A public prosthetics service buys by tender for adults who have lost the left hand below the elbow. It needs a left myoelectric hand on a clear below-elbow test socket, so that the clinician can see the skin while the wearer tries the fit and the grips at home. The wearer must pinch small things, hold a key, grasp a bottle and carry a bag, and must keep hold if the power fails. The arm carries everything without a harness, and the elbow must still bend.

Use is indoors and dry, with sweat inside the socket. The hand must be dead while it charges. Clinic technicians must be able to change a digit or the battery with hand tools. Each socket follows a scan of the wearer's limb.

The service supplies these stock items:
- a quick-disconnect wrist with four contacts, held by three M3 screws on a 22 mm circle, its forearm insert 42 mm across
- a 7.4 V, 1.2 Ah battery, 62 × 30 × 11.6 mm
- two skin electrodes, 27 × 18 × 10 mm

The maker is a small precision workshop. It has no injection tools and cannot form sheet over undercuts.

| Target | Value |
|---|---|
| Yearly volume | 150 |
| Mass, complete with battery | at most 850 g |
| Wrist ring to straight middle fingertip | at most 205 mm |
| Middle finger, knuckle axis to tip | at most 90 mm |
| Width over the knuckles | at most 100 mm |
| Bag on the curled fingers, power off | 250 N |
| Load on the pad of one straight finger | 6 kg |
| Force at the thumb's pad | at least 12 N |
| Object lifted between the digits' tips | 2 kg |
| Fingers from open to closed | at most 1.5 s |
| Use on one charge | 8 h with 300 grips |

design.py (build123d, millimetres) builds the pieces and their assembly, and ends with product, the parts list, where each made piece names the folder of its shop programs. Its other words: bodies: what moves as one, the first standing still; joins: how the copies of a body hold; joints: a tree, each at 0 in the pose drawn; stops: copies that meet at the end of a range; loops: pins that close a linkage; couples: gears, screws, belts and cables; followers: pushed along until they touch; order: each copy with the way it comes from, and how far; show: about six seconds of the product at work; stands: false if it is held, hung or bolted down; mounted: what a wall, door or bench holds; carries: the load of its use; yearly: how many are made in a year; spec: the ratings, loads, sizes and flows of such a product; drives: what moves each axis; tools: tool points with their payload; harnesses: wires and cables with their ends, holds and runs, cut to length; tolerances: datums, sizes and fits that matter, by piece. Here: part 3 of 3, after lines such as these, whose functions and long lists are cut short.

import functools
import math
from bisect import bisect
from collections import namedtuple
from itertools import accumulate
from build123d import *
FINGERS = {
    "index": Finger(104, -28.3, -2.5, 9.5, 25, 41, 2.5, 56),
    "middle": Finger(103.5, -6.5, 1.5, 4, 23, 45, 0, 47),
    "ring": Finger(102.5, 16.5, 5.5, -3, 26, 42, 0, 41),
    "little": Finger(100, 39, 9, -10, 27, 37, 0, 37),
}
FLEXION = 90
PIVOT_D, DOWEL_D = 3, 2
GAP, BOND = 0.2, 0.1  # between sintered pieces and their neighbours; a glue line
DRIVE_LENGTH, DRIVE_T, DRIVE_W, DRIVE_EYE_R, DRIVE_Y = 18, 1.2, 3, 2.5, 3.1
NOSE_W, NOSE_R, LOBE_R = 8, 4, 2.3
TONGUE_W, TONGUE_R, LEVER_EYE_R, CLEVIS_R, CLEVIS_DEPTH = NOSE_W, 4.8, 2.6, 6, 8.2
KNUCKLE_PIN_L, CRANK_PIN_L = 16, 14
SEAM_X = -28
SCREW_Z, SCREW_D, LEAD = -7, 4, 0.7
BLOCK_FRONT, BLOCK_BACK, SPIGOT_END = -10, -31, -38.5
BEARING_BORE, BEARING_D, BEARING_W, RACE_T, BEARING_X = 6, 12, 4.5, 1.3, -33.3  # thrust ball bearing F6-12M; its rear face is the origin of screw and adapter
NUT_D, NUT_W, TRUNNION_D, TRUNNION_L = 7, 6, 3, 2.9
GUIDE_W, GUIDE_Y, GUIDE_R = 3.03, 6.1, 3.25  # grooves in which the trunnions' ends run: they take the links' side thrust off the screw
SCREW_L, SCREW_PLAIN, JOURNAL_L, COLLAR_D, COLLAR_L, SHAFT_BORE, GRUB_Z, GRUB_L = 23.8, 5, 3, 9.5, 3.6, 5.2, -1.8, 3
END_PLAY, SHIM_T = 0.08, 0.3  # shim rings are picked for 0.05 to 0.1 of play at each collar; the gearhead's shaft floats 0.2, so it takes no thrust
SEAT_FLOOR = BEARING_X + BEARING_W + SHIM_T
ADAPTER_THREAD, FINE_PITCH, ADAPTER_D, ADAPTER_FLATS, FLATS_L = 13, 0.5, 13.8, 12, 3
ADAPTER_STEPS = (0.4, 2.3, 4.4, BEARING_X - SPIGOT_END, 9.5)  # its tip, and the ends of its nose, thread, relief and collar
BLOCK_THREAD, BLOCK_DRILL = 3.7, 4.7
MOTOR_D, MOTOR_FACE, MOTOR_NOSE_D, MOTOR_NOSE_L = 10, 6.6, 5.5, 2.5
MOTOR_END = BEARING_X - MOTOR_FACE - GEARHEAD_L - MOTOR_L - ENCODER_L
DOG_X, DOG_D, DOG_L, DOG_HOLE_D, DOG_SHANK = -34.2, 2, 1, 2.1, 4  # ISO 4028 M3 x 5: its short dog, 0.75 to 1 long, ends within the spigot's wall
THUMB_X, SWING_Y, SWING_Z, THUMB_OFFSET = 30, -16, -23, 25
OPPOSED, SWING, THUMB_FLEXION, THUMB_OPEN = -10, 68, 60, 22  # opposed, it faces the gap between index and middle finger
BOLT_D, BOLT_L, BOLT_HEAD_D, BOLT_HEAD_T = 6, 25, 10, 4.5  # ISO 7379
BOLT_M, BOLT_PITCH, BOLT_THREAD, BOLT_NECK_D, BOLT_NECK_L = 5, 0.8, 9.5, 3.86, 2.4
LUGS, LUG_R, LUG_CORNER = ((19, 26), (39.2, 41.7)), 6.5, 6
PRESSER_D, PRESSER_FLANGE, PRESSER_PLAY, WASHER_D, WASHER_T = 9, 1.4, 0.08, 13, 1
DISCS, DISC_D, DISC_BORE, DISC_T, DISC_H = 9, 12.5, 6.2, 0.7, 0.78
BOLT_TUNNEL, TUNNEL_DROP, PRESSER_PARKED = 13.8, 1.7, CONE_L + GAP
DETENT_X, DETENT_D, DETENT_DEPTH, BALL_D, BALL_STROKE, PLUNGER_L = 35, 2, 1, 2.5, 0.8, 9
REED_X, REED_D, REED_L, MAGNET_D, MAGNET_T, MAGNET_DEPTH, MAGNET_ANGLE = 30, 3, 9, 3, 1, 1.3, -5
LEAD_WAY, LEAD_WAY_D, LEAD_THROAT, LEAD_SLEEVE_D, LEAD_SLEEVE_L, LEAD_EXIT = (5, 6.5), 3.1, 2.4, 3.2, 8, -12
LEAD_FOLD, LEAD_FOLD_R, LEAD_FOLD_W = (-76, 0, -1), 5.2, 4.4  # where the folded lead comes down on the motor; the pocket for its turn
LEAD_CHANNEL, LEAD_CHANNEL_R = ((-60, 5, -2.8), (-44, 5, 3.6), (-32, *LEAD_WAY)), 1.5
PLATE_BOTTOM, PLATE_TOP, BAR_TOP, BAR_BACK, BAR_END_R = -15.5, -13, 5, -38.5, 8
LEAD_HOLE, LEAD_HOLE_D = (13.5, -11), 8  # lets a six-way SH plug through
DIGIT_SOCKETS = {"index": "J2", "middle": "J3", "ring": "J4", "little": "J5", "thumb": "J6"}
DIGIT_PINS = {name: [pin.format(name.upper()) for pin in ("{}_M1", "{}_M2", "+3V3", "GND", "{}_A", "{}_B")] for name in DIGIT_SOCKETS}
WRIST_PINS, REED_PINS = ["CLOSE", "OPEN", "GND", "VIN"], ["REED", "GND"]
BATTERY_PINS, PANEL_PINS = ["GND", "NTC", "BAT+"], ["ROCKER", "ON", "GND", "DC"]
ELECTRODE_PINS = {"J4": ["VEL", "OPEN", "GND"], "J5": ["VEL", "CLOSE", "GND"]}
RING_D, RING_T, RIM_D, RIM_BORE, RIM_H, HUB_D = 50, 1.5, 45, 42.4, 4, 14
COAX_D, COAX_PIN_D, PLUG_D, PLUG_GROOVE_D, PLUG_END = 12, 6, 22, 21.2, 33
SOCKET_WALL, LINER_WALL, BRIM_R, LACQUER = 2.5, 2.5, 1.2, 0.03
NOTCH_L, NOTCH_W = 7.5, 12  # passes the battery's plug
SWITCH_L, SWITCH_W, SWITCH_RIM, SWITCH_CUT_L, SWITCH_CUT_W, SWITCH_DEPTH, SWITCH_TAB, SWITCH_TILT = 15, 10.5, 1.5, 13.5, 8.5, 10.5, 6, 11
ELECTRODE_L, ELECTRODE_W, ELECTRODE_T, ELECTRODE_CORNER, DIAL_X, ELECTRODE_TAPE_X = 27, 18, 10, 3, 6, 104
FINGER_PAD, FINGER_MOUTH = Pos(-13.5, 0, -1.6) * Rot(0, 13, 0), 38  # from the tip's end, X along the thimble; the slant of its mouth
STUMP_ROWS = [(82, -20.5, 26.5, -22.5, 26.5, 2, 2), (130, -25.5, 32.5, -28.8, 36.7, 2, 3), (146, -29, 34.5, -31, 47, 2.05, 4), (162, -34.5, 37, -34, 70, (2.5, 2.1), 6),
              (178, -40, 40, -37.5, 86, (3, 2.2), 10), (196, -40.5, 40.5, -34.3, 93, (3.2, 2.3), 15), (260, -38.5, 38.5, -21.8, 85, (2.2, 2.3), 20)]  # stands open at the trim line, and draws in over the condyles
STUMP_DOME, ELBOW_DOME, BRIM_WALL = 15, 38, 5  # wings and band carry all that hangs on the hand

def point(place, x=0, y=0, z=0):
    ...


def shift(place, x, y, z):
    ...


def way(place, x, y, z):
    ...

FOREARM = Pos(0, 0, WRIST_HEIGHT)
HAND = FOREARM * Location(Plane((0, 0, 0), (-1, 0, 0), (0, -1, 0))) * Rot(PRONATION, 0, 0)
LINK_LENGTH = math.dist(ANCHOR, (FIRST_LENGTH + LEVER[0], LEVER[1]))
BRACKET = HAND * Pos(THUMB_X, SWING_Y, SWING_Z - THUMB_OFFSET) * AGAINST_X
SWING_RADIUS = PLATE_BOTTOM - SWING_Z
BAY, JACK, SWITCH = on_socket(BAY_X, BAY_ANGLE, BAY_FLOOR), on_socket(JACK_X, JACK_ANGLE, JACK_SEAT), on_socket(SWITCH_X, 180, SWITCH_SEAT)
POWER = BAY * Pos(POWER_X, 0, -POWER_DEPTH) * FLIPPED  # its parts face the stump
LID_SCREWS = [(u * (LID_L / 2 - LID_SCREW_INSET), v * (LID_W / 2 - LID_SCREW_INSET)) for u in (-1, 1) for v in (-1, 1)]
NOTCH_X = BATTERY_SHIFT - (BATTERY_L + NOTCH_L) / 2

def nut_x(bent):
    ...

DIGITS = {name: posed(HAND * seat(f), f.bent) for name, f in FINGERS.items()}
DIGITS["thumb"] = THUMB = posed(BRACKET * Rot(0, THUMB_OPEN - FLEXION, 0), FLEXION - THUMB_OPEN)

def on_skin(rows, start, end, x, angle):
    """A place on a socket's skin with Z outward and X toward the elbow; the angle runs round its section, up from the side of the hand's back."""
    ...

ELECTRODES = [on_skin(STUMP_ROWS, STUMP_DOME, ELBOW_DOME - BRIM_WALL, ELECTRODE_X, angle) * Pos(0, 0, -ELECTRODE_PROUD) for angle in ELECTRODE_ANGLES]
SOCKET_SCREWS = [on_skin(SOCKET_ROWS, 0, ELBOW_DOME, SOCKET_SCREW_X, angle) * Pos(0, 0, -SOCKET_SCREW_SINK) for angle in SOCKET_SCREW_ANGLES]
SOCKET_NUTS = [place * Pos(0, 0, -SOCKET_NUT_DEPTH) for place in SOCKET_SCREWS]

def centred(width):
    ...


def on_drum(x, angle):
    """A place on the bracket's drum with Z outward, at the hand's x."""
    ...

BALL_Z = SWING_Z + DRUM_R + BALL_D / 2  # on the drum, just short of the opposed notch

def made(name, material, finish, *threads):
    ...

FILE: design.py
def thread(male, d, pitch, start, end):
    return {"male": male, "d": d, "pitch": pitch, "from": list(start), "to": list(end)}


def gear_motor(name, unit):
    return {name: {"bought": unit, "material": "steel", "finish": "steel", "grams": 18, "threads": [thread(True, MOTOR_NOSE_D, FINE_PITCH, (0, 0, 0), (0, 0, MOTOR_NOSE_L))]},
            f"{name} shaft": {"bought": unit, "material": "hardened steel", "finish": "steel", "grams": 0.3}}


def hinge(name, on, moves, place, axis=(0, 1, 0), **more):
    return {"name": name, "type": "hinge", "on": on, "moves": moves, "at": point(place), "axis": way(place, *axis), **more}


def put(names, place=None, direction=None, travel=25):
    step = {"put": [names] if isinstance(names, str) else names}
    return step | {"from": way(place, *direction), "travel": travel} if direction else step


def numbered(name, count):
    return [f"{name}-{k + 1}" for k in range(count)]


BLACK, ANODISED, NYLON, ALLOY, STAINLESS = "#26282b plastic", "#26282b matt black anodised", "PA12", "aluminium 7075-T6", "stainless steel 303"
Gearhead = namedtuple("Gearhead", "ratio rpm rated stall")
FINGER_HEAD, THUMB_HEAD = Gearhead(20, 830, 0.021, 0.091), Gearhead(25, 665, 0.026, 0.114)  # 12 to 21 N at a bent finger's tip, 17 N of side pinch
MOTOR, THUMB_MOTOR = ("planetary gear motor 10 mm, 7.4 V, 3 W, {}:1, {} rpm, {} N m, {} N m at stall, with Hall encoder and suppression capacitor".format(*head) for head in (FINGER_HEAD, THUMB_HEAD))
COUPLING = "prosthetic quick-disconnect wrist with ball retainer and 24-step ratchet crown"
COAX = "four-band coaxial wrist plug and socket (slip ring), 5 A"

BEARING = "thrust ball bearing F6-12M, 6 x 12 x 4.5, 1.6 kN static"  # 6 kg on a straight finger's tip pulls with 1.3 kN
PLUNGER = "ball plunger M4 x 9, slot, steel, 4 to 9 N"
ROCKER = "rectangular rocker switch 15 x 10.5, cut-out 13.5 x 8.5, 1-pole, 3 A"
STALL_AMPS, LIMIT_AMPS, SCREW_EFFICIENCY = 1.36, 1, 0.31
STROKE = nut_x(0) - nut_x(FLEXION)
GEARING = STROKE / LEAD * 360 / FLEXION  # screw turns to one turn of the knuckle
PLUS_X, MINUS_X, PLUS_Y, MINUS_Y, PLUS_Z, MINUS_Z = (1, 0, 0), (-1, 0, 0), (0, 1, 0), (0, -1, 0), (0, 0, 1), (0, 0, -1)

# Pivot screws, set screws, wrist screws, the plunger, motor noses and adapters are set with thread locker; the lead screws are greased.
pieces = {
    **made("Outer socket", "PETG", "clear"),
    **made("Inner socket", "PETG", "clear"),
    **made("Electrode mount", "rubber EPDM", "light grey rubber"),
    **made("Power board", "FR4", "green plastic"),
    **made("Battery cushion", "foam", "#e6ebf5 plastic"),
    **made("Battery lid", "PETG", "clear"),
    **made("Socket ring", "aluminium 6061-T6", "aluminium"),
    **made("Wrist band", "aluminium 6061-T6", ANODISED),
    **made("Wrist plate", ALLOY, "aluminium"),
    **made("Chassis", ALLOY, "aluminium"),
    **made("Back shell", NYLON, BLACK),
    **made("Palm cover", NYLON, BLACK),
    **made("Main board", "FR4", "green plastic"),
    **made("Knuckle block", ALLOY, ANODISED, thread(False, ADAPTER_THREAD, FINE_PITCH, (SPIGOT_END, 0, SCREW_Z), (SPIGOT_END + BLOCK_THREAD, 0, SCREW_Z))),
    **made("Motor adapter", "phosphor bronze", "bronze", thread(True, ADAPTER_THREAD, FINE_PITCH, (0, 0, -ADAPTER_STEPS[1]), (0, 0, -ADAPTER_STEPS[2]))),
    **made("Lead screw", "stainless steel 420", "stainless steel", thread(True, SCREW_D, LEAD, (0, 0, SCREW_PLAIN), (0, 0, SCREW_L))),
    **made("Trunnion nut", "phosphor bronze", "bronze", thread(False, SCREW_D, LEAD, (-NUT_D / 2, 0, 0), (NUT_D / 2, 0, 0))),
    **made("Pivot bush", "phosphor bronze", "bronze"),
    **made("Pivot pin", STAINLESS, "stainless steel"),
    **made("Drive link", "stainless spring steel 301", "stainless steel"),
    **made("Coupling link", "stainless steel 420", "stainless steel"),
    **made("Knuckle cover", NYLON, BLACK),
    **made("First finger segment", ALLOY, ANODISED),
    **made("Fingertip core", ALLOY, ANODISED),
    **made("Index fingertip", NYLON, BLACK),
    **made("Middle fingertip", NYLON, BLACK),
    **made("Ring fingertip", NYLON, BLACK),
    **made("Little fingertip", NYLON, BLACK),
    **made("Finger pad", "rubber NBR", "black rubber"),
    **made("Thumb tip", NYLON, BLACK),
    **made("Thumb hood", NYLON, BLACK),
    **made("Thumb presser", "phosphor bronze", "bronze"),
    **made("Thumb pad", "rubber NBR", "black rubber"),
    **made("Thumb bracket", ALLOY, ANODISED),
    **gear_motor("Gear motor", MOTOR),
    **gear_motor("Thumb motor", THUMB_MOTOR),
    "Bearing shaft washer": {"bought": BEARING, "material": "hardened steel", "finish": "steel", "grams": 1.4},
    "Bearing housing washer": {"bought": BEARING, "material": "hardened steel", "finish": "steel", "grams": 0.8},
    **{name: {"bought": "shim ring 6 x 12 x 0.3, steel, DIN 988, picked from 0.1 to 0.7 at assembly", "material": "steel", "finish": "steel", "grams": 0.2} for name in ("Bearing shim", "Brake shim")},
    "Thrust washer": {"bought": "bronze thrust washer 6 x 13 x 1", "material": "bronze", "finish": "bronze", "grams": 0.9},
    "Wrist coupling": {"bought": COUPLING, "material": "aluminium", "finish": "steel", "grams": 42},
    "Coupling insert": {"bought": COUPLING, "material": "aluminium", "finish": "steel", "grams": 18},
    "Insert lock ring": {"bought": "bore snap ring SB 42, 1.5 thick", "material": "spring steel", "finish": "steel", "grams": 3.2, "flexible": True},
    "Plug lock ring": {"bought": "shaft snap ring SW 22, 1.2 thick", "material": "spring steel", "finish": "steel", "grams": 1.1, "flexible": True},
    "Coaxial socket": {"bought": COAX, "material": "PA6", "finish": "black plastic", "grams": 5},
    "Coaxial plug": {"bought": COAX, "material": "PA6", "finish": "dark grey plastic", "grams": 8},
    "Battery": {"bought": "lithium polymer battery 2S, 7.4 V, 1.2 Ah, 5 A, with protection, balancer and thermistor", "material": "plastic", "finish": "#24508c plastic", "grams": 48},
    "Battery tape": {"bought": "double-sided foam tape 0.8, 62 x 30", "material": "foam", "finish": "white plastic", "grams": 0.3},
    "Electrode": {"bought": "myoelectric electrode with amplifier, 5 to 19 V, 90 to 450 Hz, 27 x 18 x 10", "material": "ABS", "finish": "light grey plastic", "grams": 4.4},
    "Charge jack": {"bought": "JACK 5.5x2.1"},
    "Jack nut": {"bought": "ISO4035 M8x1"},
    "Power switch": {"bought": ROCKER, "material": "pa66", "finish": "black plastic", "grams": 1.4},
    "Switch rocker": {"bought": ROCKER, "material": "pa66", "finish": "black plastic", "grams": 0.5},
    "Plunger body": {"bought": PLUNGER, "material": "mild steel", "finish": "blackened steel", "grams": 0.67, "threads": [thread(True, 4, 0.7, (0, 0, -PLUNGER_L), (0, 0, 0))]},
    "Plunger ball": {"bought": PLUNGER, "material": "hardened steel", "finish": "hardened steel", "grams": 0.064},
    "Grommet": {"bought": "slit rubber grommet, hole 8, panel 2.5, bore 2", "material": "rubber", "finish": "black rubber", "grams": 0.3},
    "Lead sleeve": {"bought": "slit silicone cable sleeve 2 x 3.2 x 8", "material": "silicone", "finish": "black rubber", "grams": 0.05},
    "Magnet": {"bought": "MAGNET 3x1"},
    "Reed switch": {"bought": "potted reed switch 3 x 9 with two leads, 30 AT, 30 V, 0.1 A", "material": "plastic", "finish": "black plastic", "grams": 0.2},
    "Thumb bolt": {"bought": "shoulder screw 6 x 25, M5, ISO 7379, stainless, thread lock", "material": "stainless steel", "finish": "stainless steel", "grams": 9.3,
                   "threads": [thread(True, BOLT_M, BOLT_PITCH, (0, 0, -BOLT_L - BOLT_NECK_L), (0, 0, -BOLT_L - BOLT_THREAD))]},
    "Threaded insert": {"bought": "knurled brass heat-set insert M3 x 4", "material": "brass", "finish": "brass", "grams": 0.2, "threads": [thread(False, 3, 0.5, (0, 0, 0), (0, 0, 4))]},
    "Power board screw": {"bought": "TAPPING 2.2x6.5"},
    "Lid screw": {"bought": "TAPPING 2.2x6.5", "finish": "stainless steel"},
    "Socket screw": {"bought": "ISO7380 M4x8", "finish": "stainless steel"},
    "Socket insert": {"bought": "INSERT M4x4"},
    "Wrist screw": {"bought": "ISO4762 M3x8"},
    "Board screw": {"bought": "ISO4762 M2x5"},
    "Cover screw": {"bought": "ISO4762 M1.6x4", "finish": "blackened steel"},
    "Pivot screw": {"bought": "ISO10642 M2x5", "finish": "blackened steel"},
    "Digit screw": {"bought": "short dog-point set screw ISO 4028 M3 x 5, locking patch", "material": "steel", "finish": "blackened steel", "grams": 0.2,
                    "threads": [thread(True, 3, 0.5, (0, 0, 0), (0, 0, -DOG_SHANK))]},
    "Disc spring": {"bought": "disc spring DIN 2093 A 12.5 x 6.2 x 0.7, 660 N at 0.22 mm", "material": "spring steel", "finish": "blackened steel", "grams": 0.51},
    "Insert screw": {"bought": "ISO4026 M3x5"},
    "Shaft set screw": {"bought": "ISO4026 M2x3"},
    "Palm screw": {"bought": "TAPPING 2.2x9.5", "finish": "blackened steel"},
    "Crank pin": {"bought": f"brass shear pin ISO 2338 {DOWEL_D} m6 x {CRANK_PIN_L}, CuZn37",  # the weak link: shears at 2.8 kN, 125 N on a straight finger's tip, before the lead screw yields
                  "material": "brass", "finish": "brass", "grams": 0.37},
    **{name: {"bought": f"hardened stainless dowel pin ISO 8734 {d} x {length}", "material": "hardened steel", "finish": "steel", "grams": grams}
       for name, d, length, grams in (("Knuckle pin", PIVOT_D, KNUCKLE_PIN_L, 0.89), ("Anchor pin", DOWEL_D, NOSE_W, 0.2), ("Lever pin", DOWEL_D, TONGUE_W, 0.2))},
}
bodies = {
    "socket": ["Outer socket-1"],
    "rocker": ["Switch rocker-1"],
    "palm": ["Chassis-1", "Wrist coupling-1", "Coaxial socket-1", "Wrist band-1", "Wrist plate-1", "Back shell-1", "Palm cover-1", "Main board-1", "Thumb bolt-1", "Plunger body-1", "Reed switch-1", "Grommet-1",
             "Thumb presser-1", "Thrust washer-1", "Brake shim-1", "Cover screw-8", "Cover screw-9", *numbered("Disc spring", DISCS), *numbered("Wrist screw", 3), *numbered("Palm screw", 5), *numbered("Board screw", 2)],
    "detent ball": ["Plunger ball-1"],
    "thumb bracket": ["Thumb bracket-1", "Magnet-1", "Knuckle pin-5", "Crank pin-5", "Thumb hood-1", "Cover screw-6", "Cover screw-7"],
    "thumb": ["Thumb tip-1", "Thumb pad-1", "Threaded insert-1", "Lead sleeve-1"],
}
joins = [
    ["Socket ring-1", "Outer socket-1", "glue"], ["Wrist band-1", "Wrist coupling-1", "glue"], ["Power switch-1", "Outer socket-1", "snap"],
    *[[name, "Outer socket-1", "glue"] for name in ("Battery tape-1", "Battery cushion-1")], ["Battery-1", "Battery tape-1", "glue"],  # tape that peels off for a new battery
    ["Coaxial plug-1", "Coupling insert-1", "press"], ["Coaxial socket-1", "Wrist coupling-1", "press"],
    ["Threaded insert-1", "Thumb tip-1", "press"], *[[name, "Inner socket-1", "press"] for name in numbered("Socket insert", len(SOCKET_NUTS))],
    *[[f"Electrode mount-{k}", *other] for k in (1, 2) for other in (("Inner socket-1", "snap"), (f"Electrode-{k}", "glue"))],  # it also keeps sweat from the wiring
    ["Grommet-1", "Chassis-1", "snap"], ["Lead sleeve-1", "Thumb tip-1", "press"],
    ["Reed switch-1", "Chassis-1", "glue"], ["Magnet-1", "Thumb bracket-1", "glue"], ["Thumb pad-1", "Thumb tip-1", "glue"],
]
joints = [
    hinge("wrist turn", "socket", "palm", HAND, PLUS_X, range=[-170, 170], holds_by=["Wrist coupling-1", "Coupling insert-1"]),  # turned further, it lets the hand go
    hinge("thumb swing", "palm", "thumb bracket", HAND * Pos(THUMB_X, SWING_Y, SWING_Z), MINUS_X, range=[OPPOSED, SWING],
          holds_by=["Thumb presser-1", "Thumb bracket-1"]),  # 660 N on a bronze cone and a bronze washer hold 1.6 N m: 18 N across the open thumb's pad
    hinge("thumb flexion", "thumb bracket", "thumb", BRACKET, MINUS_Y, range=[THUMB_OPEN - THUMB_FLEXION, THUMB_OPEN]),
    {"name": "detent", "type": "slide", "on": "palm", "moves": "detent ball", "at": point(HAND, DETENT_X, SWING_Y, BALL_Z), "axis": way(HAND, *PLUS_Z), "range": [-0.65, 0.15]},
    hinge("on-off", "socket", "rocker", FOREARM * SWITCH * Pos(0, 0, SWITCH_RIM / 2), range=[0, 2 * SWITCH_TILT], holds_by=["Power switch-1", "Switch rocker-1"]),
]
stops = [{"joint": "thumb swing", "at": angle, "between": ["Thumb bracket-1", "Chassis-1"]} for angle in (OPPOSED, SWING)]
loops, couples, drives, order = [], [], [], []

for k, (name, d) in enumerate(DIGITS.items(), 1):
    carrier, cranked, axis = ("thumb", "thumb bracket", "thumb flexion") if d is THUMB else ("palm", f"{name} first segment", f"{name} knuckle")
    head, motor = (THUMB_HEAD, ["Thumb motor-1", "Thumb motor shaft-1"]) if d is THUMB else (FINGER_HEAD, [f"Gear motor-{k}", f"Gear motor shaft-{k}"])
    pair, sides, fork = (2 * k - 1, 2 * k), (PLUS_Y, MINUS_Y), "Thumb bracket-1" if d is THUMB else f"First finger segment-{k}"
    bodies[carrier] += [f"{piece}-{k}" for piece in ("Knuckle block", "Motor adapter", "Bearing housing washer", "Bearing shim", "Cover screw", "Digit screw")] + [f"Pivot bush-{n}" for n in pair] + motor[:1]
    bodies[f"{name} screw"] = [f"{piece}-{k}" for piece in ("Lead screw", "Shaft set screw", "Bearing shaft washer")] + motor[1:]
    bodies[f"{name} nut"] = [f"Trunnion nut-{k}"]
    bodies[f"{name} drive links"] = [f"Drive link-{n}" for n in pair]
    joins += [[f"Bearing shaft washer-{k}", f"Lead screw-{k}", "press"]]
    joins += [[f"Pivot bush-{n}", f"Knuckle block-{k}", "press"] for n in pair] + [[f"{pin}-{k}", fork, "press"] for pin in ("Knuckle pin", "Crank pin")]
    order += [
        {"group": f"{name} screw", "steps": [put(f"Lead screw-{k}"), put(f"Shaft set screw-{k}", d.block, PLUS_Z)]},  # tightened through the adapter's key hole
        {"group": f"{name} actuator", "steps": [
            put(motor), put(f"Motor adapter-{k}", d.block, PLUS_X), put(f"@{name} screw", d.block, PLUS_X),
            put([f"Bearing shaft washer-{k}", f"Bearing housing washer-{k}"], d.block, PLUS_X, 30), put(f"Bearing shim-{k}", d.block, PLUS_X, 30)]},
        {"group": f"{name} nut", "steps": [put(f"Trunnion nut-{k}"), *[put(f"Drive link-{n}", d.block, side) for n, side in zip(pair, sides)]]},
    ]
    into_guides = {"put": [f"@{name} nut"], "path": [shift(d.block, BLOCK_FRONT + 2 - nut_x(d.bent), 0, 0), shift(d.block, 0, 0, -25)]}
    knuckle = [put(f"Knuckle block-{k}"), *[put(f"Pivot bush-{n}", d.block, side) for n, side in zip(pair, sides)], into_guides, put(f"@{name} actuator", d.block, MINUS_X, 40)]
    pinned = [put(f"{pin}-{k}", d.block, PLUS_Y) for pin in ("Knuckle pin", "Crank pin")]  # each follows a slave pin that has lined up the eyes, and is pressed to a stop on the punch
    if d is THUMB:
        order += [{"group": "thumb tip", "steps": [put("Thumb tip-1"), put("Threaded insert-1", d.block, PLUS_Z), put("Thumb pad-1", d.block, MINUS_X)]},
                  {"group": name, "steps": [*knuckle, put(fork, BRACKET, PLUS_X, 30), *pinned, put("Magnet-1", BRACKET * on_drum(REED_X, MAGNET_ANGLE), PLUS_Z),
                                            put("@thumb tip", d.block, MINUS_X, 90), put(f"Cover screw-{k}", d.block, PLUS_Z), put(f"Digit screw-{k}", d.block, PLUS_Z), put("Lead sleeve-1", d.block, PLUS_X, 35)]}]
        stops += [{"joint": axis, "at": THUMB_OPEN - THUMB_FLEXION, "between": [f"Knuckle block-{k}", fork]}]
    else:
        tip, core, bushes = f"{name.capitalize()} fingertip-1", f"Fingertip core-{k}", [f"Pivot bush-{n + 2 * len(DIGITS)}" for n in pair]
        bodies["palm"] += [f"Knuckle cover-{k}", f"Anchor pin-{k}"]
        bodies[cranked] = [fork] + [f"{piece}-{k}" for piece in ("Knuckle pin", "Crank pin", "Pivot pin", "Pivot screw")]
        bodies[f"{name} tip"] = [core, tip, f"Finger pad-{k}", f"Lever pin-{k}", *bushes]
        bodies[f"{name} coupling link"] = [f"Coupling link-{k}"]
        joins += [[f"Anchor pin-{k}", f"Knuckle block-{k}", "press"], *[[piece, core, "press"] for piece in (f"Lever pin-{k}", *bushes)], [tip, core, "glue"], [f"Finger pad-{k}", tip, "glue"]]
        stops += [{"joint": axis, "at": -d.bent, "between": [fork, f"Knuckle block-{k}"]}]
        joints += [hinge(axis, "palm", cranked, d.block, range=[-d.bent, FLEXION - d.bent]), hinge(f"{name} middle joint", cranked, f"{name} tip", d.tip),
                   hinge(f"{name} anchor", "palm", f"{name} coupling link", d.link)]
        loops += [{"between": [f"{name} coupling link", f"{name} tip"], "at": point(d.link, LINK_LENGTH), "axis": way(d.block, *PLUS_Y)}]
        order += [
            {"group": f"{name} tip", "steps": [put(core), *[put(bush, d.tip, side) for bush, side in zip(bushes, sides)], put(f"Coupling link-{k}", d.tip, MINUS_Z), put(f"Lever pin-{k}", d.tip, PLUS_Y),
                                               put(tip, d.tip, PLUS_X), put(f"Finger pad-{k}", d.tip * FINGER_PAD, PLUS_X)]},
            {"group": f"{name} segments", "steps": [put(fork), put(f"@{name} tip", d.link, PLUS_X, 50), put(f"Pivot pin-{k}", d.block, PLUS_Y), put(f"Pivot screw-{k}", d.block, MINUS_Y)]},
            {"group": name, "steps": [*knuckle, put(f"@{name} segments", d.first, PLUS_X), *pinned, put(f"Anchor pin-{k}", d.block, PLUS_Y),
                                      put(f"Knuckle cover-{k}", d.block, MINUS_X, 90), put(f"Cover screw-{k}", d.block, PLUS_Z)]},
        ]
    joints += [{"name": f"{name} nut travel", "type": "slide", "on": carrier, "moves": f"{name} nut", "at": point(d.nut), "axis": way(d.block, *PLUS_X),
                "range": [nut_x(FLEXION) - nut_x(d.bent), nut_x(FLEXION - THUMB_FLEXION if d is THUMB else 0) - nut_x(d.bent)]},
               hinge(f"{name} crank", cranked, f"{name} drive links", d.drive * Pos(DRIVE_LENGTH, 0, 0)), hinge(f"{name} lead screw", carrier, f"{name} screw", d.screw, PLUS_Z)]
    loops += [{"between": [f"{name} drive links", f"{name} nut"], "at": point(d.nut), "axis": way(d.block, *PLUS_Y)}]
    couples += [{"follows": f"{name} lead screw", "drive": f"{name} nut travel", "ratio": -360 / LEAD, "between": [f"Lead screw-{k}", f"Trunnion nut-{k}"]}]
    drives += [{"joint": axis, "by": motor, "rated": round(head.rated * GEARING * SCREW_EFFICIENCY, 2),
                "peak": round(head.stall * LIMIT_AMPS / STALL_AMPS * GEARING * SCREW_EFFICIENCY, 2), "speed": round(head.rpm * 6 / GEARING)}]  # means over the crank's swing

head_room = LUGS[1][1] + BOLT_TUNNEL - LUGS[0][1] - BOLT_L - 0.5
brake = [*[(f"Disc spring-{n + 1}", head_room + n * DISC_H) for n in reversed(range(DISCS))], ("Brake shim-1", head_room)]  # laid into the tunnel's mouth, and pushed home; the shim is picked for 1.4 to 1.8 N m
order += [
    {"group": "hand", "steps": [
        put("Chassis-1"), put(["Plunger body-1", "Plunger ball-1"], HAND, PLUS_Z, 40), put("Reed switch-1", HAND, PLUS_Z, 40),
        {"put": ["Thumb presser-1"], "path": [shift(HAND, 10, 0, 0), shift(HAND, 0, 0, -25)]},
        put("Wrist plate-1", HAND, MINUS_X), put("Wrist coupling-1", HAND, MINUS_X), put(numbered("Wrist screw", 3), HAND, MINUS_X, 35), put("Wrist band-1", HAND, MINUS_X, 30),
        put("Coaxial socket-1", HAND, MINUS_X, 35), *[put(f"@{name}", DIGITS[name].block, PLUS_X, 160) for name in FINGERS],
        *[put(f"Digit screw-{k}", DIGITS[name].block, PLUS_Z) for k, name in enumerate(FINGERS, 1)],
        put("Main board-1", HAND, PLUS_Z, 40), put(numbered("Board screw", 2), HAND, PLUS_Z, 40), put("Palm cover-1", HAND, MINUS_Z, 70),
        put("@thumb", HAND, MINUS_Z, 70) | {"aside": {"Thumb presser-1": shift(HAND, PRESSER_PARKED, 0, 0)}}, put("Thrust washer-1", HAND, (0, -1, -0.3), 30),
        *[{"put": [name], "path": [shift(HAND, travel, 0, 0), shift(HAND, 0, 0, -TUNNEL_DROP), shift(HAND, 10, 0, 0), shift(HAND, 0, -40, 0)]} for name, travel in brake],
        put("Thumb bolt-1", HAND, PLUS_X, 48), put("Grommet-1", HAND, PLUS_Z, 40), put("Thumb hood-1", BRACKET, PLUS_Z), put("Cover screw-6", BRACKET, PLUS_Y, 12), put("Cover screw-7", BRACKET, MINUS_Y, 12),
        put("Back shell-1", HAND, PLUS_Z, 50), put(["Cover screw-8", "Cover screw-9", "Palm screw-4", "Palm screw-5"], HAND, PLUS_Z), put(numbered("Palm screw", 3), HAND, MINUS_Z, 21)]},
    *[{"group": f"electrode {k}", "steps": [put(f"Electrode mount-{k}"), put(f"Electrode-{k}", place, PLUS_Z)]} for k, place in enumerate(ELECTRODES, 1)],
    {"group": "liner", "steps": [put("Inner socket-1"), *[put(f"Socket insert-{k}", place, PLUS_Z) for k, place in enumerate(SOCKET_NUTS, 1)],
                                 *[put(f"@electrode {k}", place, MINUS_Z) for k, place in enumerate(ELECTRODES, 1)]]},
    {"group": "wrist insert", "steps": [put("Coupling insert-1"), put("Coaxial plug-1", FOREARM, MINUS_X, 40), put("Plug lock ring-1", FOREARM, PLUS_X)]},
    put("Outer socket-1"), put("Socket ring-1", FOREARM, MINUS_X, 40), put("Charge jack-1", JACK, PLUS_Z), put("Jack nut-1", JACK, MINUS_Z, 15),
    put(["Power switch-1", "Switch rocker-1"], SWITCH, PLUS_Z),
    {"put": ["Power board-1"], "path": [shift(POWER, 0, 0, 20), shift(FOREARM, 130, 0, 0)]}, put(numbered("Power board screw", 2), POWER, PLUS_Z, 15),
    put("Battery cushion-1", BAY, PLUS_Z), put("Battery tape-1", BAY, PLUS_Z), put("Battery-1", BAY, PLUS_Z), put("Battery lid-1", BAY, PLUS_Z), put(numbered("Lid screw", len(LID_SCREWS)), BAY, PLUS_Z),
    {"put": ["@liner"], "path": [shift(FOREARM, 16, 0, 3.6), shift(FOREARM, 90, 0, 0)]}, *[put(f"Socket screw-{k}", place, PLUS_Z) for k, place in enumerate(SOCKET_SCREWS, 1)],
    put("@wrist insert", FOREARM, MINUS_X, 45), put("Insert lock ring-1", FOREARM, MINUS_X), put("Insert screw-1", FOREARM, PLUS_Y), put("@hand", FOREARM, MINUS_X, 40),
]


def end(on, by, place, out, row, **more):
    return {"on": on, "by": by, "at": point(place), "out": way(place, *out), "row": way(place, *row), **more}


def header(ref, board="Main board-1", **more):
    return {"board": board, "ref": ref, **more}


def gripped(by, place, along):
    return {"by": by, "at": point(place), "along": way(place, *along)}


def led(place, *points):
    return [point(place, *p) for p in points]


def straight(nets, size, cores):
    """Wires from pin to pin of the same number."""
    return [[net, f"unit.{pin}", f"plug.{pin}", f"{size} {colour}", amps] for pin, (net, (colour, amps)) in enumerate(zip(nets, cores), 1)]


# Rails: BAT+ is the 2S battery, 7.4 V, 5 A, fused at 5 A where it enters the power board. DC is a 15 V adapter in the jack; the board charges from it
# at 8.4 V and 0.5 A, shows this on three lights, and keeps the hand off meanwhile. The main board's sounder warns of a low battery.
# VIN is BAT+ behind the load switch that the rocker works, and reaches the hand through the coaxial wrist;
# VEL is VIN behind a 50 mA fuse, for both electrodes. VBAT is VIN behind the main board's F1 and Q1: 1.8 A with five digits running,
# 3.7 A when all five grip at their 1 A limit. +3V3 comes from U2, 40 mA.
# Motors and their encoders: index U3 and J2, middle U4 and J3, ring U5 and J4, little U6 and J5, thumb U7 and J6, each on its six-wire lead.
# Reed switch: two wires to J7. Electrodes: three wires each to the power board, then OPEN and CLOSE through the wrist to J1.
MOTOR_CORES = [("red", LIMIT_AMPS), ("black", LIMIT_AMPS), ("orange", 0.005), ("brown", 0.005), ("yellow", 0.001), ("green", 0.001)]
ELECTRODE_CORES = [("red", 0.002), ("white", 0.001), ("black", 0.002)]
GRIP_AMPS, FINGER_LEAD = 3.7, 22
WRIST_CORES = [("blue", 0.001), ("white", 0.001), ("black", GRIP_AMPS), ("red", GRIP_AMPS)]
harnesses = []
for (name, d), drive in zip(DIGITS.items(), drives):
    lead = {"name": f"{name.capitalize()} lead", "wires": straight(DIGIT_PINS[name], "AWG30 PTFE", MOTOR_CORES),
            "ends": {"unit": end(drive["by"][0], "lead", d.block * Pos(MOTOR_END, 0, SCREW_Z), MINUS_X, PLUS_Y, pitch=0.66), "plug": header(DIGIT_SOCKETS[name], keyed="numbered like its header")}}
    if d is THUMB:
        lead["ends"]["plug"] |= {"fitted_in_place": True, "after": "Grommet-1"}
        harnesses += [lead | {
            "after": "Magnet-1",  # folded back and taped down in the open; the tip then slides over it, and the slit sleeve is pushed in last
            "holds": {"motor": gripped("tape", d.block * Pos(*LEAD_FOLD), PLUS_X) | {"on": "Thumb motor-1"},
                      "block": gripped("tape", d.block * Pos(SEAM_X, *LEAD_WAY), PLUS_X) | {"on": "Knuckle block-5"},
                      "thumb": gripped("Lead sleeve-1", d.block * Pos(LEAD_EXIT - LEAD_SLEEVE_L / 2, *LEAD_WAY), PLUS_X) | {"after": "Lead sleeve-1"},
                      "palm": gripped("Grommet-1", HAND * Pos(*LEAD_HOLE, (PLATE_BOTTOM + PLATE_TOP) / 2), PLUS_Z) | {"after": "Grommet-1"}},
            "runs": [{"via": ["unit", 19, *led(d.block, *[(MOTOR_END - 5.5, 0, z) for z in (SCREW_Z, LEAD_FOLD[2])]), "motor",
                              50, *led(d.block, *LEAD_CHANNEL[:2]), "block", 12, "thumb"], "dressed": True},
                     {"via": ["thumb", 73, *led(HAND, (26, -11.5, -56), (18, -11.5, -47), (15, -11.5, -35), (*LEAD_HOLE, -27)), "palm"], "cover": "sleeve"},
                     ["palm", 55, *led(HAND, (11.5, -15, 0), (17, -16.5, 11), (30, -18, 13)), "plug"]]}]
    else:
        harnesses += [lead | {"after": "Board screw-1", "runs": [["unit", FINGER_LEAD, point(d.block, MOTOR_END - 7, 0, SCREW_Z + 5), "plug"]]}]
harnesses += [
    {"name": "Reed lead", "after": "Board screw-1",
     "ends": {"unit": end("Reed switch-1", "lead", HAND * Pos(REED_X, SWING_Y, PLATE_BOTTOM + GAP + REED_L), PLUS_Z, PLUS_Y, pitch=0.8), "plug": header("J7")},
     "runs": [["unit", 41, *led(HAND, (25, -16.3, -1.5), (21.5, -16.3, 4), (25, -15, 11), (31, -11, 13.5)), "plug"]],
     "wires": straight(REED_PINS, "AWG32 PTFE", [("blue", 0.001), ("black", 0.001)])},
    {"name": "Wrist lead", "after": "Board screw-1",
     "ends": {"unit": end("Coaxial socket-1", "lead", HAND * Pos(RIM_H, 0, 0), PLUS_X, PLUS_Y, pitch=2), "plug": header("J1")},
     "runs": [["unit", 19, "plug"]], "wires": straight(WRIST_PINS, "AWG22 PTFE", WRIST_CORES)},
    {"name": "Battery lead", "after": "Battery-1",  # plugged from the open end of the outer socket
     "ends": {"unit": end("Battery-1", "lead", FOREARM * BAY * Pos(NOTCH_X + NOTCH_L / 2, 0, 7), MINUS_X, PLUS_Y, pitch=2), "plug": header("J1", "Power board-1")},
     "runs": [["unit", 80, *led(FOREARM * BAY, (NOTCH_X - 1, 0, -4), (NOTCH_X - 6, 10, -26), (NOTCH_X + 4, 10, -38)), "plug"]],
     "wires": straight(BATTERY_PINS, "AWG22 PTFE", [("black", GRIP_AMPS), ("yellow", 0.001), ("red", GRIP_AMPS)])},
    {"name": "Forearm lead", "after": "Power board screw-1",  # long enough to be plugged outside the wrist
     "ends": {"unit": header("J2", "Power board-1"), "plug": end("Coaxial plug-1", "Nano-Fit 4", FOREARM * Pos(PLUG_END, 0, 0), PLUS_X, PLUS_Z)},
     "runs": [["unit", 120, *led(FOREARM, (64, 12, -14), (52, 22, 2), (52, 8, 20), (54, -4, 10)), "plug"]], "wires": straight(WRIST_PINS, "AWG22 PTFE", WRIST_CORES)},
    {"name": "Panel harness", "after": "Power switch-1",
     "ends": {"jack": end("Charge jack-1", "solder", FOREARM * JACK * Pos(0, 0, -13), MINUS_Z, PLUS_Y, pitch=4),
              "switch": end("Power switch-1", "solder", FOREARM * SWITCH * Pos(2.5, 0, -SWITCH_DEPTH - SWITCH_TAB), MINUS_Z, PLUS_X, pitch=5),
              "plug": header("J3", "Power board-1", after="Power board screw-1")},
     "holds": {"fork": {"at": point(FOREARM, 72, -2, -20), "along": list(MINUS_Z)}},
     "runs": [["plug", 60, "fork"], ["fork", 45, "jack"], ["fork", 60, "switch"]],
     "wires": [[net, f"plug.{pin}", far, f"AWG26 {colour}", amps] for pin, (net, (far, colour, amps)) in
               enumerate(zip(PANEL_PINS, [("switch.1", "orange", 0.001), ("switch.2", "grey", 0.001), ("jack.2", "black", 0.4), ("jack.1", "red", 0.4)]), 1)]},
]
ELECTRODE_WAYS = {"Extensor": (-55, [(84, -10, -28), (62, 8, -34), (46, 14, -18), (50, 4, -6), (62, -6, 12)]),  # the angle at which each is taped to the inner socket, and its loop
                  "Flexor": (140, [(82, 20, 24), (60, 12, 30), (48, 20, 16), (58, 16, 4), (68, 0, 0)])}
for k, ((muscles, (angle, points)), (ref, pins), place) in enumerate(zip(ELECTRODE_WAYS.items(), ELECTRODE_PINS.items(), ELECTRODES), 1):  # long enough to be plugged with the inner socket drawn out
    taped = FOREARM * on_skin(STUMP_ROWS, STUMP_DOME, ELBOW_DOME - BRIM_WALL, ELECTRODE_TAPE_X, angle) * Pos(0, 0, LINER_WALL + 1)
    harnesses += [{"name": f"{muscles} electrode cable", "after": f"@electrode {k}",
                   "ends": {"unit": end(f"Electrode-{k}", "lead", FOREARM * place * Pos(-ELECTRODE_L / 2, 0, 8.2), MINUS_X, PLUS_Y, pitch=0.9),
                            "plug": header(ref, "Power board-1", keyed="marked 1 and 2", after="Power board screw-1")},
                   "holds": {"cup": gripped("tape", taped, MINUS_X) | {"on": "Inner socket-1"}},
                   "runs": [{"via": ["unit", 48, "cup", 135, *led(FOREARM, *points), "plug"], "cover": "twisted"}], "wires": straight(pins, "AWG28", ELECTRODE_CORES)}]


def grip(thumb_open, *bent):
    """Joint values for the thumb's opening and the four fingers' flexion."""
    return {"thumb flexion": THUMB_OPEN - thumb_open} | {f"{name} knuckle": angle - f.bent for (name, f), angle in zip(FINGERS.items(), bent)}


product = {
    "name": "Bionic prosthetic hand, left, on a below-elbow test socket",
    "yearly": 150,
    "pieces": pieces, "bodies": bodies, "joins": joins, "joints": joints, "stops": stops, "loops": loops, "couples": couples, "drives": drives, "order": order, "harnesses": harnesses,
    "followers": [{"joint": "detent", "between": ["Plunger ball-1", "Thumb bracket-1"], "toward": -1}],
    "tools": [{"on": f"Finger pad-{k}", "at": point(DIGITS[name].tip, f.tip - 8, f.hook, -8.3), "payload_kg": 0.4} for k, (name, f) in enumerate(FINGERS.items(), 1)]
    + [{"on": "Thumb pad-1", "at": point(THUMB.block, -82, 0, -16.2), "payload_kg": 0.4}],  # 2 kg raised on five fingertips
    "show": [
        {"move": grip(THUMB_OPEN, 0, 0, 0, 0) | {"thumb swing": OPPOSED + 1}, "seconds": 0.5},
        {"move": grip(THUMB_FLEXION, 0, 0, 0, 0), "seconds": 0.9},  # open hand
        {"move": grip(21, 49, 42, 85, 85), "seconds": 1.2},  # three-finger pinch
        {"move": grip(50, 5, 5, 5, 5) | {"thumb swing": SWING - 1, "wrist turn": -60}, "seconds": 1.3},  # the other hand sets thumb and wrist
        {"move": grip(6.5, 75, 85, 85, 85), "seconds": 1.2},  # key grip
        {"move": grip(THUMB_OPEN, *[f.bent for f in FINGERS.values()]) | {"wrist turn": 0}, "seconds": 1},
        {"move": {"thumb swing": 0}, "seconds": 0.6},
    ],
    # The faces that bring a lead screw's end play within the shims' range, the nut's guides and the presser's key
    "tolerances": {name: {"features": [{"at": at, "place": 0.02} for at in faces]} for name, faces in (
        ("Knuckle block", [(SPIGOT_END, ADAPTER_THREAD / 2 + 0.3, SCREW_Z), (SEAT_FLOOR, BEARING_D / 2 - 1, SCREW_Z), *[(BLOCK_FRONT - 5, GUIDE_Y - 0.8, SCREW_Z + z) for z in centred(GUIDE_W)]]),
        ("Motor adapter", [(ADAPTER_D / 2 - 0.2, 0, -ADAPTER_STEPS[3]), (COLLAR_D / 2 - 1, 0, -COLLAR_L - END_PLAY)]),
        ("Lead screw", [(COLLAR_D / 2 - 1, 0, 0), (COLLAR_D / 2 - 1, 0, -COLLAR_L)]),
        ("Thumb presser", [(SWING_RADIUS - PRESSER_PLAY, 0, PRESSER_FLANGE / 2)]))}
    | {"Chassis": {"datums": [(LUGS[1][1] + 2, SWING_Y, PLATE_BOTTOM)], "features": [{"at": (sum(LUGS[1]) / 2, SWING_Y, SWING_Z), "position": 0.08}]}},
    "stands": False,
    "mounted": ["Inner socket-1"],  # worn on the stump
    "carries": [{"on": numbered("First finger segment", 4), "newtons": 250, "way": way(DIGITS["middle"].first, *PLUS_Z)},  # a bag in the hook grip
                {"on": ["Middle fingertip-1"], "newtons": 59, "way": way(DIGITS["middle"].tip, *PLUS_Z)}],  # 6 kg on one fingertip
    "spec": {"grams": 850, "volts": 7.4},
}
